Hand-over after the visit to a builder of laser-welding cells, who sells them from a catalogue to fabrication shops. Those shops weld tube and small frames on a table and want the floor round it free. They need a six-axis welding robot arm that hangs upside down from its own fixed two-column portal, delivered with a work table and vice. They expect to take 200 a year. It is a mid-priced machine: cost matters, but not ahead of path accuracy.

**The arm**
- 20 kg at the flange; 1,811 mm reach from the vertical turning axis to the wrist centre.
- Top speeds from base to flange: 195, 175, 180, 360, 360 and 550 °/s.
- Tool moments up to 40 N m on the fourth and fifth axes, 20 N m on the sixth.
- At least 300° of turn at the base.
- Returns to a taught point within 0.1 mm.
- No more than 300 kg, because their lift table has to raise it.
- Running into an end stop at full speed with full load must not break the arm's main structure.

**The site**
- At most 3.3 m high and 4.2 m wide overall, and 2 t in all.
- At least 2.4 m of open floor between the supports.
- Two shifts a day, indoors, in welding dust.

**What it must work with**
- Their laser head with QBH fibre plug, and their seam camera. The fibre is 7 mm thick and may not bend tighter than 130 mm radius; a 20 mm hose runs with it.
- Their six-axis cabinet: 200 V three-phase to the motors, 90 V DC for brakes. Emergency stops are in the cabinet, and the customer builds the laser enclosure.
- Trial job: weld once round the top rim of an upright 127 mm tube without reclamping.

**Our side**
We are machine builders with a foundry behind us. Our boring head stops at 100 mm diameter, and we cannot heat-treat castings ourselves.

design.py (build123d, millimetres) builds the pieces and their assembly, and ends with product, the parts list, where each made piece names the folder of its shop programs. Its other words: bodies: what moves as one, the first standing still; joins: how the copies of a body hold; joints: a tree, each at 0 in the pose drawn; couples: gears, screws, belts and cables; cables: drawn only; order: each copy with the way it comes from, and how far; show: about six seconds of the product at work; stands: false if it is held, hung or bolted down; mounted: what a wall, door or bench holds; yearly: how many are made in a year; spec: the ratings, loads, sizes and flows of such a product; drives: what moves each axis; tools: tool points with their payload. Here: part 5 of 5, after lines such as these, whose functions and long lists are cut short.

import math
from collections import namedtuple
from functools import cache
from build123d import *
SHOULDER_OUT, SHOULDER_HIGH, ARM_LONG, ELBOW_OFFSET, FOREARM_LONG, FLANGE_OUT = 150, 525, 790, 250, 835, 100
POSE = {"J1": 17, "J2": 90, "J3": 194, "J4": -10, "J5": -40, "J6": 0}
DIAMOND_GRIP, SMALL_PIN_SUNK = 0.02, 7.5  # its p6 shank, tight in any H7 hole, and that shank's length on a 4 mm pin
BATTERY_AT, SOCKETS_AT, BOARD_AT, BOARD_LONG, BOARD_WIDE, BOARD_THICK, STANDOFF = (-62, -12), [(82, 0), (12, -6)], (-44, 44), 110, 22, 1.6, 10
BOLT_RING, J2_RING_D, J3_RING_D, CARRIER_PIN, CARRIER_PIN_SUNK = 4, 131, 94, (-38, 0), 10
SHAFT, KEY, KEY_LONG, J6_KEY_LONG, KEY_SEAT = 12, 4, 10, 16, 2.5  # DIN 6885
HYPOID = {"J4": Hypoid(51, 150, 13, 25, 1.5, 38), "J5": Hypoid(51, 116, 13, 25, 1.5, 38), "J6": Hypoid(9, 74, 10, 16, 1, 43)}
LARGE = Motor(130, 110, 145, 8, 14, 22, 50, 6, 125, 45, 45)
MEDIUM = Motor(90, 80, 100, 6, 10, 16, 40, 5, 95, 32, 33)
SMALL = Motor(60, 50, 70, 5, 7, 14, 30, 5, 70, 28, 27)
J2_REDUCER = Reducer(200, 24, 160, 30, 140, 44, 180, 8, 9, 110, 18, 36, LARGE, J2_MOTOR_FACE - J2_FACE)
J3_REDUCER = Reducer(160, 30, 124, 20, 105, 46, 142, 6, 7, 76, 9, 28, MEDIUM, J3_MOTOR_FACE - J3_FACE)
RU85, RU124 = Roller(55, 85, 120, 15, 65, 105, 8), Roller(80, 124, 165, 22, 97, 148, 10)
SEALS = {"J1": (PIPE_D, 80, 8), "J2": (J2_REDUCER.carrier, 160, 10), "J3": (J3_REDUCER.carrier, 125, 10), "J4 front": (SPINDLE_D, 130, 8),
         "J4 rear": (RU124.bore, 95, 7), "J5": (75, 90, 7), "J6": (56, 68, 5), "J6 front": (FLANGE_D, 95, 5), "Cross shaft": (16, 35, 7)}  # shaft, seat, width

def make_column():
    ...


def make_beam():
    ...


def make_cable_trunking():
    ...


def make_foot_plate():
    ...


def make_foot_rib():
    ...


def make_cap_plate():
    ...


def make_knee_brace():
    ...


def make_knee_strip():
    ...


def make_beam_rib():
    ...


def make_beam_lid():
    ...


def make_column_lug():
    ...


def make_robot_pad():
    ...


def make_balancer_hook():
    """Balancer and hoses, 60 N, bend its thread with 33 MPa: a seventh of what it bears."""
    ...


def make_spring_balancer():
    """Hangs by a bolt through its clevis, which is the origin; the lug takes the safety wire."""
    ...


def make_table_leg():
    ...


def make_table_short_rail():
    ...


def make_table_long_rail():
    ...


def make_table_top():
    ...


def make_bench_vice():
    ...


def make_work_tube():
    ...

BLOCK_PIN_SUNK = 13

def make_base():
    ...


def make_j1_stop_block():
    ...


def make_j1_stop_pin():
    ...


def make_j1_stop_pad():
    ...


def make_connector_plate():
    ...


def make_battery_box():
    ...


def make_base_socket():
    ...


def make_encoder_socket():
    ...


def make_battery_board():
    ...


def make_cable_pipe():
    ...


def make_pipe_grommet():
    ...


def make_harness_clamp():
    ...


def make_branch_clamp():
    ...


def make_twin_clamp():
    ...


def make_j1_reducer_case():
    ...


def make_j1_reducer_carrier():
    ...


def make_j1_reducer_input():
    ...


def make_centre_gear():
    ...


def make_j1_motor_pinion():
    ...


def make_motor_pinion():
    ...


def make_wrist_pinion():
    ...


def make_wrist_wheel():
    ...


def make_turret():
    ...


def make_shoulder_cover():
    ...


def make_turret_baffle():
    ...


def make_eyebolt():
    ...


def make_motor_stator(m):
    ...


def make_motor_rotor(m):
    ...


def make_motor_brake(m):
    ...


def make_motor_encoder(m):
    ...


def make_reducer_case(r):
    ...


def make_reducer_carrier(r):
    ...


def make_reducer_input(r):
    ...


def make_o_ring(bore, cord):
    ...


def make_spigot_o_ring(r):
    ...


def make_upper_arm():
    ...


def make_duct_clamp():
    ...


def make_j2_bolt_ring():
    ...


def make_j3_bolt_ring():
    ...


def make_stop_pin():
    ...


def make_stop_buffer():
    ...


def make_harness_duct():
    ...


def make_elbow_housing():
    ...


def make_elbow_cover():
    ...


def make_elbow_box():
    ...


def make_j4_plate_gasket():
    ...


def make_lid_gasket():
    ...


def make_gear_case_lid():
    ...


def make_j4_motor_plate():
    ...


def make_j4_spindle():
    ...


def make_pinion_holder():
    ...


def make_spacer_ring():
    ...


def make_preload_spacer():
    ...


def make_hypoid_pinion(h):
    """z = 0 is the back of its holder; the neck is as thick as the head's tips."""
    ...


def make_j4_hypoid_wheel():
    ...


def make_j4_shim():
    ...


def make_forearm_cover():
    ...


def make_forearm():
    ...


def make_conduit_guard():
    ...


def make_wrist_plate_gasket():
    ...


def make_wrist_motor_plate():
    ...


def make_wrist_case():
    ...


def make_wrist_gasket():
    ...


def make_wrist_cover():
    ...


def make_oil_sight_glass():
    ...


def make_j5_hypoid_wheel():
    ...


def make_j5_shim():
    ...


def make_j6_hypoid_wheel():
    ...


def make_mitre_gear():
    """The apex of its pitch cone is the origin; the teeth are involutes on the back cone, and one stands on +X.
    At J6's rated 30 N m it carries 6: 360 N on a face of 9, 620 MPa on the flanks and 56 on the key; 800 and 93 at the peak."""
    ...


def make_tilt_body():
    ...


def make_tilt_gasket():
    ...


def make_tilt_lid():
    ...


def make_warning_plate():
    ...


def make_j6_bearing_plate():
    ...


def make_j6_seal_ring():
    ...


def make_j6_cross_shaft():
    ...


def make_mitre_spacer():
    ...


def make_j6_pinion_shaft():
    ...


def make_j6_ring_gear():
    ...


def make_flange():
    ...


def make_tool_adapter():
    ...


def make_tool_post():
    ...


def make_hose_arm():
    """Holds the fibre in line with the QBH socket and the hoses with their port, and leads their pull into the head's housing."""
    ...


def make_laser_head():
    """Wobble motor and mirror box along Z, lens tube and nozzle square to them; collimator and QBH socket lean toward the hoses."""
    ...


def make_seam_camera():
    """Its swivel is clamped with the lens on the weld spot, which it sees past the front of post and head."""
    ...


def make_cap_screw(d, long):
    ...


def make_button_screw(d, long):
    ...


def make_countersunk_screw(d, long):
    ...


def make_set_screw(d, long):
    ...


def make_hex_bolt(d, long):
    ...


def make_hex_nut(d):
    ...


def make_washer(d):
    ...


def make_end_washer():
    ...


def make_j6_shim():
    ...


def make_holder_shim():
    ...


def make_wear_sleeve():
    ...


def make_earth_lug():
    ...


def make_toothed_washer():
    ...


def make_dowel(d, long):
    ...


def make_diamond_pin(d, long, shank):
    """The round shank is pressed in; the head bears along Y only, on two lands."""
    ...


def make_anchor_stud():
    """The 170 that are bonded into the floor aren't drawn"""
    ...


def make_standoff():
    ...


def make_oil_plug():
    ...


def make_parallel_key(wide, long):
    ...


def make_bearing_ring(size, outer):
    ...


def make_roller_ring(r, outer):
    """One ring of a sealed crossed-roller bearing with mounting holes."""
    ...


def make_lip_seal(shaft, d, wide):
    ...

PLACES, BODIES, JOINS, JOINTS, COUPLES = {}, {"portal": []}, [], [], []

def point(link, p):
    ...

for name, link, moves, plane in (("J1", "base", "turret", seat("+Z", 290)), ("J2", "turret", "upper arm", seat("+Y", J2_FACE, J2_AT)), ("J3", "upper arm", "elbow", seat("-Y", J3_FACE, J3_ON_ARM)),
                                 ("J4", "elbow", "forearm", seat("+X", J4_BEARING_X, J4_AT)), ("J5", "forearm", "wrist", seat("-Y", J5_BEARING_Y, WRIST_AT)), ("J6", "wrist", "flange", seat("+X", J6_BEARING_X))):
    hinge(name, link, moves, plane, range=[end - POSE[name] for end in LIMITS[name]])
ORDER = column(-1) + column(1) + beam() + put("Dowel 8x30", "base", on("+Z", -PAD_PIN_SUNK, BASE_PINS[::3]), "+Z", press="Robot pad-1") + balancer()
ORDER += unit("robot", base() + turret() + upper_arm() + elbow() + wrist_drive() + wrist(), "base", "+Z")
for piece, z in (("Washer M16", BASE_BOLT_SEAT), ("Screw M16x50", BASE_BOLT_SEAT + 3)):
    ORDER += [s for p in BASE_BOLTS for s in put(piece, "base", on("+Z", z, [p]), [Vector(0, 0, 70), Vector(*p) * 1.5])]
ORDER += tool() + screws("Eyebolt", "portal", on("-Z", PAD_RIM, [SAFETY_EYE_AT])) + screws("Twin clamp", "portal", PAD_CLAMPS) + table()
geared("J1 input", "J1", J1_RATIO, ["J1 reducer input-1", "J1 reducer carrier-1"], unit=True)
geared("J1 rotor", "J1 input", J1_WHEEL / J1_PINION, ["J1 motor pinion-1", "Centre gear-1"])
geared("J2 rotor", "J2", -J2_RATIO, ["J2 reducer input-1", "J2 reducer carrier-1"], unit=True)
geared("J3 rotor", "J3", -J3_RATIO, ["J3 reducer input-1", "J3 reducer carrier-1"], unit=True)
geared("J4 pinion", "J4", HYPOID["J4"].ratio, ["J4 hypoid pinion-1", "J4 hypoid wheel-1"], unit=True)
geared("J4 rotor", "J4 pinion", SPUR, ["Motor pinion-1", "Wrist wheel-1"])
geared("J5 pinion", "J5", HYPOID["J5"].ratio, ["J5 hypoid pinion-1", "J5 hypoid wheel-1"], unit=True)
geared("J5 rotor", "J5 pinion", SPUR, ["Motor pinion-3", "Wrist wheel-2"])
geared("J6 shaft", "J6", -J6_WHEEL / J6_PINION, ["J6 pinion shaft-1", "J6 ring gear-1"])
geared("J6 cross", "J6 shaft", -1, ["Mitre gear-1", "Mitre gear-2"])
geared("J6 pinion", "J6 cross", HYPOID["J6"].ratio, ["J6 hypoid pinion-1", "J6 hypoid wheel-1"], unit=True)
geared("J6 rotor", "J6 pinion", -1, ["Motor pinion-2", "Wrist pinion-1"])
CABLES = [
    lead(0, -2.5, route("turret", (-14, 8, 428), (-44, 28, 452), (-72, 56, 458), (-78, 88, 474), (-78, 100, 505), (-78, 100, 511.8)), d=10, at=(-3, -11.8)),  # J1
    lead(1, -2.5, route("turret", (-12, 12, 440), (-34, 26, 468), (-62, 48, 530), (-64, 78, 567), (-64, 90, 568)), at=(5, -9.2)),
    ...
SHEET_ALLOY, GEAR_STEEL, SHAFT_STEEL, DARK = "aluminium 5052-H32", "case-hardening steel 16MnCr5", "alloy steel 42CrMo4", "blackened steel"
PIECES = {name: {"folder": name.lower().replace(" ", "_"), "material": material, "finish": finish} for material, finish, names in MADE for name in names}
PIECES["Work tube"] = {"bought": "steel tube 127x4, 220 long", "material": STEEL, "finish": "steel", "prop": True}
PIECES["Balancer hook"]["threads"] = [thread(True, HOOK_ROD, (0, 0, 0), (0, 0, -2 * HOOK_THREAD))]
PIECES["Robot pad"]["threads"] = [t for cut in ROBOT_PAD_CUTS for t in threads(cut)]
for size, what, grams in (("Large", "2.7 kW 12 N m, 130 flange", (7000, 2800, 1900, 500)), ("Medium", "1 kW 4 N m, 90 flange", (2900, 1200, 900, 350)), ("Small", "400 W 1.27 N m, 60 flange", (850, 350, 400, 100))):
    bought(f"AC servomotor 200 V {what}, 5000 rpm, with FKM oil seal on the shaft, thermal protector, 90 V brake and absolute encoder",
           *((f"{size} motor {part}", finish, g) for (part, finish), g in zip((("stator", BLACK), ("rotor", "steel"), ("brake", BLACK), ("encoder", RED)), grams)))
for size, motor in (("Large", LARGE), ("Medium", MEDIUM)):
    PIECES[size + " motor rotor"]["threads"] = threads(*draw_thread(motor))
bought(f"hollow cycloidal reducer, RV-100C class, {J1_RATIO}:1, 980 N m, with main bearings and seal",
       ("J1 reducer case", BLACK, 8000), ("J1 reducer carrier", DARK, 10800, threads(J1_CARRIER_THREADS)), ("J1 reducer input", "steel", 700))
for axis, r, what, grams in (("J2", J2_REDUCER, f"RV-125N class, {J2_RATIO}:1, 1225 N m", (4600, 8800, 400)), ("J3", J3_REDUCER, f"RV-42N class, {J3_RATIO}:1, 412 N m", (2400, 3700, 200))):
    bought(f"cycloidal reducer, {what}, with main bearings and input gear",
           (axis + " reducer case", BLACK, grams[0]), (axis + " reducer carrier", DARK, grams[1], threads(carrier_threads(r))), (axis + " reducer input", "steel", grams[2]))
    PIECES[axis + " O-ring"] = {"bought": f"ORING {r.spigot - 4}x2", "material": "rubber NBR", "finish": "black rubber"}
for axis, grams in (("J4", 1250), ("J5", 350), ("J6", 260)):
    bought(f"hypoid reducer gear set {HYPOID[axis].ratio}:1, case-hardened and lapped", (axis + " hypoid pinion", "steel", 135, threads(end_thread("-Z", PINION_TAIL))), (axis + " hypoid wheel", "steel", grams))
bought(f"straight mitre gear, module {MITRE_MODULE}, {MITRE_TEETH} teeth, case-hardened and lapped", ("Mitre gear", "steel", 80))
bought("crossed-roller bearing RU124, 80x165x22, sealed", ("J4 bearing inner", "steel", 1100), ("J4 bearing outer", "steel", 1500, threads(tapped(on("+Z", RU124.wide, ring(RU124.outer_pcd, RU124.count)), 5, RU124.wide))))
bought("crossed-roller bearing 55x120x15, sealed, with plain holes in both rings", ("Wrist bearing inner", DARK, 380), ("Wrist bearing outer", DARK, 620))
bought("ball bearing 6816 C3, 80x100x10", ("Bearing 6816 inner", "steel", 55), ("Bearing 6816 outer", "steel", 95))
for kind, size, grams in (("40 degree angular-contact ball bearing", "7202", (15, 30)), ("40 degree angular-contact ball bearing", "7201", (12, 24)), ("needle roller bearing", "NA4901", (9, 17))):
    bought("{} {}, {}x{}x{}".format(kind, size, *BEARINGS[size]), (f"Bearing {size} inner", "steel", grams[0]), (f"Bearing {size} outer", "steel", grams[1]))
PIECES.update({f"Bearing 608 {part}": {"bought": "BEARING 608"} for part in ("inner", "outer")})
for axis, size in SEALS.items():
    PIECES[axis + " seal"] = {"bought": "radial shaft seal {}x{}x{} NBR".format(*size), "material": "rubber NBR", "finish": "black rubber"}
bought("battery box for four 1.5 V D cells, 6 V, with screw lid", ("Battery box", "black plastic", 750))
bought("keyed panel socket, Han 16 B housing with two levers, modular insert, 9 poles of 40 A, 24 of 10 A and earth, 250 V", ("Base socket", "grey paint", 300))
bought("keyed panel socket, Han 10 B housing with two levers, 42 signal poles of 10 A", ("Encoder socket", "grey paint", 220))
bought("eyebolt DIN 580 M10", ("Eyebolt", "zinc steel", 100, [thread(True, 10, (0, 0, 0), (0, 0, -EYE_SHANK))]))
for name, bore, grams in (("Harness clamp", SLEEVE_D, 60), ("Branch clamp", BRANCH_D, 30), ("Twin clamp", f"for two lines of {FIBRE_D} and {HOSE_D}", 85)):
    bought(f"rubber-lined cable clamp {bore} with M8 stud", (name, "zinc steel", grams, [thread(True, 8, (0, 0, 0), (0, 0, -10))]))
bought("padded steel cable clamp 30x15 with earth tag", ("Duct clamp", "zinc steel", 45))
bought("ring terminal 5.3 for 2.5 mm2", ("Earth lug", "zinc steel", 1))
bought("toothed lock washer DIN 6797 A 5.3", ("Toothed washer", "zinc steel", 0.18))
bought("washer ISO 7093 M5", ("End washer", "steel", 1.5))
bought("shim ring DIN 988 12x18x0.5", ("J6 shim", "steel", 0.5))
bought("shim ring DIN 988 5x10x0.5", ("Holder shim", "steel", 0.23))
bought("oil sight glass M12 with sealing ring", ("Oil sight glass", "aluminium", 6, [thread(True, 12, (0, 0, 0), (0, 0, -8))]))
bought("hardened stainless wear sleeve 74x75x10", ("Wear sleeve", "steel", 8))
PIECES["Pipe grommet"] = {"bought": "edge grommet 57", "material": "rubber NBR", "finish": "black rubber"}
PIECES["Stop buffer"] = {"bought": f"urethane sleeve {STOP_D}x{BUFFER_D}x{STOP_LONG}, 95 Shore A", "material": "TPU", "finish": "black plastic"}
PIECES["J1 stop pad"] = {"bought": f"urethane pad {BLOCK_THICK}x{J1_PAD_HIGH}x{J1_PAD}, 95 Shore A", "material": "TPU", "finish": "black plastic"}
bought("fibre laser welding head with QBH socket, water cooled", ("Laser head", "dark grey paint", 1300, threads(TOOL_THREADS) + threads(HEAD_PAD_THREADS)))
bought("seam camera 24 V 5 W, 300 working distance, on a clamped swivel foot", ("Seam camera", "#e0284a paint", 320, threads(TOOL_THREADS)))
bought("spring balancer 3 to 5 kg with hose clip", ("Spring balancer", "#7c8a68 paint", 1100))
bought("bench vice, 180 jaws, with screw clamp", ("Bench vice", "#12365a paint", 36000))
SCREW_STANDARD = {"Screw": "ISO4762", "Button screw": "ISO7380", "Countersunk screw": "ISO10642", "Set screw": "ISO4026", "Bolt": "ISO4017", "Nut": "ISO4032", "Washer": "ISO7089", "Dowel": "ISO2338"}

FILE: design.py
for name in PLACES:
    kind, _, size = name.rpartition(" ")
    if kind in SCREW_STANDARD:
        PIECES[name] = {"bought": f"{SCREW_STANDARD[kind]} {size}", "finish": DARK}
    elif kind == "Diamond pin":
        PIECES[name] = {"bought": f"diamond locating pin {size}, p6 shank, hardened and ground", "material": "bearing steel 100Cr6", "finish": DARK}
    elif kind == "O-ring":
        PIECES[name] = {"bought": "ORING " + size, "material": "rubber NBR", "finish": "black rubber"}
    elif kind == "Key":
        PIECES[name] = {"bought": f"parallel key DIN 6885 A {KEY}x{size}", "material": "steel C45", "finish": "steel"}
# Socket cap screws are of class 12.9. Screws go in with thread locker, which also seals those that pierce a gear room. The faces of spindle, J4 bearing, J6 bearing plate, seal ring and flange
# get flange sealant, and gears and stop pins retaining compound. J1 to J3 and the tilt body run in grease, J4 and the wrist case in oil. None of these is drawn
PIECES.update({"Oil plug": {"bought": "ISO4026 M10x10", "finish": DARK}, "Anchor stud": {"bought": "ROD M20x55", "finish": DARK}, "Standoff": {"bought": f"STANDOFF M3x{STANDOFF}"}})

# J1 to J6 for each 30 degrees of the nozzle's way round the tube's rim
WELD_PATH = [(-3.6, -0.3, 0.2, 2.6, -0.7, 1.2), (-6.6, -1.2, 0.9, 4.7, -2.3, 2.1), (-8.1, -2.6, 1.8, 5.9, -4.6, 2.5), (-7.6, -4.3, 2.6, 5.8, -7.1, 2),
             (-4.7, -5.6, 3.2, 4.2, -9, 0.4), (-0.1, -6.2, 3.5, 1.6, -9.5, -2.2), (4.6, -5.6, 3.2, -1.2, -8.5, -4.4), (7.5, -4.3, 2.6, -3.3, -6.3, -5.3),
             (8.1, -2.7, 1.8, -4.3, -3.9, -4.7), (6.6, -1.2, 0.9, -3.9, -1.7, -3.2), (3.6, -0.3, 0.2, -2.3, -0.4, -1.5), (0, 0, 0, 0, 0, 0)]

if __name__ == "__main__":
    def placed(name, piece):
        return [place * piece for place in PLACES[name]]

    assembly = Compound(children=[
        *placed("Foot plate", make_foot_plate()),  # Foot plate
        *placed("Column", make_column()),  # Column
        *placed("Foot rib", make_foot_rib()),  # Foot rib
        *placed("Cap plate", make_cap_plate()),  # Cap plate
        *placed("Knee brace", make_knee_brace()),  # Knee brace
        *placed("Knee strip", make_knee_strip()),  # Knee strip
        *placed("Column lug", make_column_lug()),  # Column lug
        *placed("Anchor stud", make_anchor_stud()),  # Anchor stud
        *placed("Washer M20", make_washer(20)),  # Washer M20
        *placed("Nut M20", make_hex_nut(20)),  # Nut M20
        *placed("Beam", make_beam()),  # Beam
        *placed("Robot pad", make_robot_pad()),  # Robot pad
        *placed("Cable trunking", make_cable_trunking()),  # Cable trunking
        *placed("Beam lid", make_beam_lid()),  # Beam lid
        *placed("Beam rib", make_beam_rib()),  # Beam rib
        *placed("Washer M16", make_washer(16)),  # Washer M16
        *placed("Bolt M16x65", make_hex_bolt(16, 65)),  # Bolt M16x65
        *placed("Nut M16", make_hex_nut(16)),  # Nut M16
        *placed("Dowel 8x30", make_dowel(8, 30)),  # Dowel 8x30
        *placed("Connector plate", make_connector_plate()),  # Connector plate
        *placed("Standoff", make_standoff()),  # Standoff
        *placed("Battery board", make_battery_board()),  # Battery board
        *placed("Screw M3x8", make_cap_screw(3, 8)),  # Screw M3x8
        *placed("Battery box", make_battery_box()),  # Battery box
        *placed("Base socket", make_base_socket()),  # Base socket
        *placed("Encoder socket", make_encoder_socket()),  # Encoder socket
        *placed("Screw M4x8", make_cap_screw(4, 8)),  # Screw M4x8
        *placed("Base", make_base()),  # Base
        *placed("J1 stop block", make_j1_stop_block()),  # J1 stop block
        *placed("J1 stop pad", make_j1_stop_pad()),  # J1 stop pad
        *placed("Dowel 12x24", make_dowel(12, 24)),  # Dowel 12x24
        *placed("Diamond pin 12x24", make_diamond_pin(12, 24, BLOCK_PIN_SUNK)),  # Diamond pin 12x24
        *placed("Diamond pin 8x20", make_diamond_pin(8, 20, CARRIER_PIN_SUNK)),  # Diamond pin 8x20
        *placed("Screw M16x55", make_cap_screw(16, 55)),  # Screw M16x55
        *placed("Cable pipe", make_cable_pipe()),  # Cable pipe
        *placed("Harness clamp", make_harness_clamp()),  # Harness clamp
        *placed("Earth lug", make_earth_lug()),  # Earth lug
        *placed("Toothed washer", make_toothed_washer()),  # Toothed washer
        *placed("Screw M5x12", make_cap_screw(5, 12)),  # Screw M5x12
        *placed("J1 reducer case", make_j1_reducer_case()),  # J1 reducer case
        *placed("J1 reducer carrier", make_j1_reducer_carrier()),  # J1 reducer carrier
        *placed("J1 reducer input", make_j1_reducer_input()),  # J1 reducer input
        *placed("Centre gear", make_centre_gear()),  # Centre gear
        *placed("Bearing 6816 outer", make_bearing_ring("6816", outer=True)),  # Bearing 6816 outer
        *placed("Bearing 6816 inner", make_bearing_ring("6816", outer=False)),  # Bearing 6816 inner
        *placed("O-ring 218x2", make_o_ring(218, 2)),  # O-ring 218x2
        *placed("O-ring 88x2", make_o_ring(88, 2)),  # O-ring 88x2
        *placed("Turret", make_turret()),  # Turret
        *placed("J1 seal", make_lip_seal(*SEALS["J1"])),  # J1 seal
        *placed("Screw M10x40", make_cap_screw(10, 40)),  # Screw M10x40
        *placed("Turret baffle", make_turret_baffle()),  # Turret baffle
        *placed("Button screw M5x12", make_button_screw(5, 12)),  # Button screw M5x12
        *placed("Eyebolt", make_eyebolt()),  # Eyebolt
        *placed("Oil plug", make_oil_plug()),  # Oil plug
        *placed("Stop pin", make_stop_pin()),  # Stop pin
        *placed("J1 stop pin", make_j1_stop_pin()),  # J1 stop pin
        *placed("Screw M12x40", make_cap_screw(12, 40)),  # Screw M12x40
        *placed("Pipe grommet", make_pipe_grommet()),  # Pipe grommet
        *placed("Large motor stator", make_motor_stator(LARGE)),  # Large motor stator
        *placed("Large motor brake", make_motor_brake(LARGE)),  # Large motor brake
        *placed("Large motor encoder", make_motor_encoder(LARGE)),  # Large motor encoder
        *placed("Large motor rotor", make_motor_rotor(LARGE)),  # Large motor rotor
        *placed("J1 motor pinion", make_j1_motor_pinion()),  # J1 motor pinion
        *placed("Set screw M6x8", make_set_screw(6, 8)),  # Set screw M6x8
        *placed("O-ring 106x2", make_o_ring(106, 2)),  # O-ring 106x2
        *placed("Screw M8x30", make_cap_screw(8, 30)),  # Screw M8x30
        *placed("J2 reducer case", make_reducer_case(J2_REDUCER)),  # J2 reducer case
        *placed("J2 reducer input", make_reducer_input(J2_REDUCER)),  # J2 reducer input
        *placed("J2 reducer carrier", make_reducer_carrier(J2_REDUCER)),  # J2 reducer carrier
        *placed("J2 seal", make_lip_seal(*SEALS["J2"])),  # J2 seal
        *placed("J2 O-ring", make_spigot_o_ring(J2_REDUCER)),  # J2 O-ring
        *placed("O-ring 52x2", make_o_ring(52, 2)),  # O-ring 52x2
        *placed("Screw M8x25", make_cap_screw(8, 25)),  # Screw M8x25
        *placed("Screw M6x60", make_cap_screw(6, 60)),  # Screw M6x60
        *placed("Shoulder cover", make_shoulder_cover()),  # Shoulder cover
        *placed("Upper arm", make_upper_arm()),  # Upper arm
        *placed("Duct clamp", make_duct_clamp()),  # Duct clamp
        *placed("Screw M4x12", make_cap_screw(4, 12)),  # Screw M4x12
        *placed("Stop buffer", make_stop_buffer()),  # Stop buffer
        *placed("J2 bolt ring", make_j2_bolt_ring()),  # J2 bolt ring
        *placed("J3 bolt ring", make_j3_bolt_ring()),  # J3 bolt ring
        *placed("Harness duct", make_harness_duct()),  # Harness duct
        *placed("Button screw M5x10", make_button_screw(5, 10)),  # Button screw M5x10
        *placed("Elbow housing", make_elbow_housing()),  # Elbow housing
        *placed("J4 front seal", make_lip_seal(*SEALS["J4 front"])),  # J4 front seal
        *placed("J4 bearing outer", make_roller_ring(RU124, outer=True)),  # J4 bearing outer
        *placed("J4 bearing inner", make_roller_ring(RU124, outer=False)),  # J4 bearing inner
        *placed("Screw M5x20", make_cap_screw(5, 20)),  # Screw M5x20
        *placed("J4 spindle", make_j4_spindle()),  # J4 spindle
        *placed("J4 shim", make_j4_shim()),  # J4 shim
        *placed("J4 hypoid wheel", make_j4_hypoid_wheel()),  # J4 hypoid wheel
        *placed("Forearm", make_forearm()),  # Forearm
        *placed("Screw M5x65", make_cap_screw(5, 65)),  # Screw M5x65
        *placed("Pinion holder", make_pinion_holder()),  # Pinion holder
        *placed("Bearing 7202 outer", make_bearing_ring("7202", outer=True)),  # Bearing 7202 outer
        *placed("Bearing 7202 inner", make_bearing_ring("7202", outer=False)),  # Bearing 7202 inner
        *placed("J4 hypoid pinion", make_hypoid_pinion(HYPOID["J4"])),  # J4 hypoid pinion
        *placed("Spacer ring", make_spacer_ring()),  # Spacer ring
        *placed("Preload spacer", make_preload_spacer()),  # Preload spacer
        *placed("Key 4x10", make_parallel_key(KEY, KEY_LONG)),  # Key 4x10
        *placed("Wrist wheel", make_wrist_wheel()),  # Wrist wheel
        *placed("End washer", make_end_washer()),  # End washer
        *placed("Button screw M4x8", make_button_screw(4, 8)),  # Button screw M4x8
        *placed("Holder shim", make_holder_shim()),  # Holder shim
        *placed("Screw M5x16", make_cap_screw(5, 16)),  # Screw M5x16
        *placed("Dowel 4x16", make_dowel(4, 16)),  # Dowel 4x16
        *placed("Diamond pin 4x16", make_diamond_pin(4, 16, SMALL_PIN_SUNK)),  # Diamond pin 4x16
        *placed("J4 plate gasket", make_j4_plate_gasket()),  # J4 plate gasket
        *placed("J4 motor plate", make_j4_motor_plate()),  # J4 motor plate
        *placed("Small motor stator", make_motor_stator(SMALL)),  # Small motor stator
        *placed("Small motor brake", make_motor_brake(SMALL)),  # Small motor brake
        *placed("Small motor encoder", make_motor_encoder(SMALL)),  # Small motor encoder
        *placed("Small motor rotor", make_motor_rotor(SMALL)),  # Small motor rotor
        *placed("Motor pinion", make_motor_pinion()),  # Motor pinion
        *placed("Set screw M4x5", make_set_screw(4, 5)),  # Set screw M4x5
        *placed("O-ring 46x2", make_o_ring(46, 2)),  # O-ring 46x2
        *placed("Screw M5x14", make_cap_screw(5, 14)),  # Screw M5x14
        *placed("Gear case lid", make_gear_case_lid()),  # Gear case lid
        *placed("J4 rear seal", make_lip_seal(*SEALS["J4 rear"])),  # J4 rear seal
        *placed("Lid gasket", make_lid_gasket()),  # Lid gasket
        *placed("Branch clamp", make_branch_clamp()),  # Branch clamp
        *placed("J3 reducer case", make_reducer_case(J3_REDUCER)),  # J3 reducer case
        *placed("J3 reducer input", make_reducer_input(J3_REDUCER)),  # J3 reducer input
        *placed("J3 reducer carrier", make_reducer_carrier(J3_REDUCER)),  # J3 reducer carrier
        *placed("J3 seal", make_lip_seal(*SEALS["J3"])),  # J3 seal
        *placed("J3 O-ring", make_spigot_o_ring(J3_REDUCER)),  # J3 O-ring
        *placed("Screw M6x35", make_cap_screw(6, 35)),  # Screw M6x35
        *placed("Medium motor stator", make_motor_stator(MEDIUM)),  # Medium motor stator
        *placed("Medium motor brake", make_motor_brake(MEDIUM)),  # Medium motor brake
        *placed("Medium motor encoder", make_motor_encoder(MEDIUM)),  # Medium motor encoder
        *placed("Medium motor rotor", make_motor_rotor(MEDIUM)),  # Medium motor rotor
        *placed("O-ring 76x2", make_o_ring(76, 2)),  # O-ring 76x2
        *placed("Screw M6x25", make_cap_screw(6, 25)),  # Screw M6x25
        *placed("Elbow cover", make_elbow_cover()),  # Elbow cover
        *placed("Elbow box", make_elbow_box()),  # Elbow box
        *placed("Wrist motor plate", make_wrist_motor_plate()),  # Wrist motor plate
        *placed("Wrist pinion", make_wrist_pinion()),  # Wrist pinion
        *placed("Wrist plate gasket", make_wrist_plate_gasket()),  # Wrist plate gasket
        *placed("Dowel 4x24", make_dowel(4, 24)),  # Dowel 4x24
        *placed("Diamond pin 4x24", make_diamond_pin(4, 24, SMALL_PIN_SUNK)),  # Diamond pin 4x24
        *placed("Wrist case", make_wrist_case()),  # Wrist case
        *placed("J5 seal", make_lip_seal(*SEALS["J5"])),  # J5 seal
        *placed("Wrist bearing outer", make_roller_ring(RU85, outer=True)),  # Wrist bearing outer
        *placed("Wrist bearing inner", make_roller_ring(RU85, outer=False)),  # Wrist bearing inner
        *placed("Screw M5x18", make_cap_screw(5, 18)),  # Screw M5x18
        *placed("Tilt body", make_tilt_body()),  # Tilt body
        *placed("J6 seal", make_lip_seal(*SEALS["J6"])),  # J6 seal
        *placed("Wear sleeve", make_wear_sleeve()),  # Wear sleeve
        *placed("Bearing 7201 outer", make_bearing_ring("7201", outer=True)),  # Bearing 7201 outer
        *placed("Bearing 7201 inner", make_bearing_ring("7201", outer=False)),  # Bearing 7201 inner
        *placed("J6 cross shaft", make_j6_cross_shaft()),  # J6 cross shaft
        *placed("Key 4x16", make_parallel_key(KEY, J6_KEY_LONG)),  # Key 4x16
        *placed("Mitre gear", make_mitre_gear()),  # Mitre gear
        *placed("Cross shaft seal", make_lip_seal(*SEALS["Cross shaft"])),  # Cross shaft seal
        *placed("J6 pinion shaft", make_j6_pinion_shaft()),  # J6 pinion shaft
        *placed("Bearing NA4901 outer", make_bearing_ring("NA4901", outer=True)),  # Bearing NA4901 outer
        *placed("Bearing NA4901 inner", make_bearing_ring("NA4901", outer=False)),  # Bearing NA4901 inner
        *placed("Bearing 608 outer", make_bearing_ring("608", outer=True)),  # Bearing 608 outer
        *placed("Bearing 608 inner", make_bearing_ring("608", outer=False)),  # Bearing 608 inner
        *placed("Mitre spacer", make_mitre_spacer()),  # Mitre spacer
        *placed("J6 ring gear", make_j6_ring_gear()),  # J6 ring gear
        *placed("J6 bearing plate", make_j6_bearing_plate()),  # J6 bearing plate
        *placed("Screw M5x30", make_cap_screw(5, 30)),  # Screw M5x30
        *placed("Flange", make_flange()),  # Flange
        *placed("Set screw M4x6", make_set_screw(4, 6)),  # Set screw M4x6
        *placed("J6 seal ring", make_j6_seal_ring()),  # J6 seal ring
        *placed("J6 front seal", make_lip_seal(*SEALS["J6 front"])),  # J6 front seal
        *placed("Screw M5x40", make_cap_screw(5, 40)),  # Screw M5x40
        *placed("Tilt gasket", make_tilt_gasket()),  # Tilt gasket
        *placed("Tilt lid", make_tilt_lid()),  # Tilt lid
        *placed("Button screw M4x10", make_button_screw(4, 10)),  # Button screw M4x10
        *placed("J5 shim", make_j5_shim()),  # J5 shim
        *placed("J5 hypoid wheel", make_j5_hypoid_wheel()),  # J5 hypoid wheel

        *placed("Countersunk screw M5x30", make_countersunk_screw(5, 30)),  # Countersunk screw M5x30
        *placed("J6 shim", make_j6_shim()),  # J6 shim
        *placed("J6 hypoid wheel", make_j6_hypoid_wheel()),  # J6 hypoid wheel
        *placed("J5 hypoid pinion", make_hypoid_pinion(HYPOID["J5"])),  # J5 hypoid pinion
        *placed("J6 hypoid pinion", make_hypoid_pinion(HYPOID["J6"])),  # J6 hypoid pinion
        *placed("Wrist gasket", make_wrist_gasket()),  # Wrist gasket
        *placed("Wrist cover", make_wrist_cover()),  # Wrist cover
        *placed("Oil sight glass", make_oil_sight_glass()),  # Oil sight glass
        *placed("Forearm cover", make_forearm_cover()),  # Forearm cover
        *placed("Conduit guard", make_conduit_guard()),  # Conduit guard
        *placed("Warning plate", make_warning_plate()),  # Warning plate
        *placed("Screw M16x50", make_cap_screw(16, 50)),  # Screw M16x50
        *placed("Tool adapter", make_tool_adapter()),  # Tool adapter
        *placed("Tool post", make_tool_post()),  # Tool post
        *placed("Dowel 5x16", make_dowel(5, 16)),  # Dowel 5x16
        *placed("Screw M6x20", make_cap_screw(6, 20)),  # Screw M6x20
        *placed("Screw M4x20", make_cap_screw(4, 20)),  # Screw M4x20
        *placed("Seam camera", make_seam_camera()),  # Seam camera
        *placed("Screw M6x50", make_cap_screw(6, 50)),  # Screw M6x50
        *placed("Laser head", make_laser_head()),  # Laser head
        *placed("Hose arm", make_hose_arm()),  # Hose arm
        *placed("Twin clamp", make_twin_clamp()),  # Twin clamp
        *placed("Balancer hook", make_balancer_hook()),  # Balancer hook
        *placed("Nut M8", make_hex_nut(8)),  # Nut M8
        *placed("Spring balancer", make_spring_balancer()),  # Spring balancer
        *placed("Table top", make_table_top()),  # Table top
        *placed("Table leg", make_table_leg()),  # Table leg
        *placed("Table short rail", make_table_short_rail()),  # Table short rail
        *placed("Table long rail", make_table_long_rail()),  # Table long rail
        *placed("Bench vice", make_bench_vice()),  # Bench vice
        *placed("Bolt M12x40", make_hex_bolt(12, 40)),  # Bolt M12x40
        *placed("Nut M12", make_hex_nut(12)),  # Nut M12
        *placed("Work tube", make_work_tube()),  # Work tube
    ])

product = {
    "name": "Gantry-mounted inverted welding robot",
    "yearly": 200,
    "pieces": PIECES, "bodies": BODIES, "joins": JOINS, "joints": JOINTS, "couples": COUPLES, "order": ORDER,
    # J1 to J3 are rated by their reducers, J4 and J5 by 1.27 N m times the ratio times 0.7, and J6 by its last spur pair.
    # The amplifier limits J1's peak, to spare the elbow's web, and the wrist's; at the wrist's a pinion's front bearing has 1.3 kN, against a static rating of 4.6.
    "drives": [{"joint": joint, "by": [f"{size} motor stator-{k}", f"{size} motor rotor-{k}"], "rated": rated, "peak": peak, "speed": speed, "brake": True, **words}
               for joint, size, k, rated, peak, speed, words in (("J1", "Large", 1, 980, 1500, 195, {}), ("J2", "Large", 2, 1225, 3060, 175, {}), ("J3", "Medium", 1, 412, 1030, 180, {}),
                                                                 ("J4", "Small", 1, 59, 100, 360, {}), ("J5", "Small", 3, 60, 100, 360, {}), ("J6", "Small", 2, 30, 50, 550, {"with": "J5"}))],
    "tools": [{"on": "Flange-1", "at": point("flange", (FLANGE_OUT, 0, 0)), "payload_kg": 20}],
    # Rails, all from the controller's cabinet unless named:
    #   200 V three-phase from the six-axis amplifier, through Base socket-1: 12 A to J1 and J2 on 1.5 mm2, 6 A to J3 on 0.75, 3 A to J4, J5 and J6 on 0.5;
    #   three times that for a second, J1 to J3 on the 40 A contacts. Earth goes to the base, the upper arm and each motor's frame; the base's bolts bond the portal.
    #   90 V DC, 1.5 A from its brake output, through Base socket-1, in each motor's power lead.
    #   5 V, 2 A and the serial lines from its axis card, through Encoder socket-1, in each encoder lead.
    #   6 V, under 1 mA from the battery box, through the battery board's fuse and diode to Encoder socket-1's backup pins.
    #   24 V, 0.3 A from the laser source's cabinet to the seam camera and the head, along the hose pack.
    # The stop buttons on cabinet and pendant drop the amplifier's two contactors, the brake output and the laser enable.
    "cables": CABLES,
    "show": [*({"move": dict(zip(POSE, angles)), "seconds": 0.22, "steady": True} for angles in WELD_PATH),
             {"move": {"J2": 6, "J3": 2, "J5": 4}, "seconds": 0.4},
             {"move": {"J1": 45, "J2": -14, "J3": -62, "J4": 30, "J5": 180, "J6": 40}, "seconds": 1.6},
             {"move": {"J1": 0, "J2": 6, "J3": 2, "J4": 0, "J5": 4, "J6": 0}, "seconds": 1.6},
             {"move": {"J2": 0, "J3": 0, "J5": 0}, "seconds": 0.4}],
    # The portal is anchored; the table stands free on its legs.
    "stands": False, "mounted": ["Foot plate-1", "Foot plate-2", *(f"Anchor stud-{k + 1}" for k in range(8))],
    # portal (1330), table, vice and work (115) and tool (4) are estimates.
    "spec": {"grams": 1700000},
}
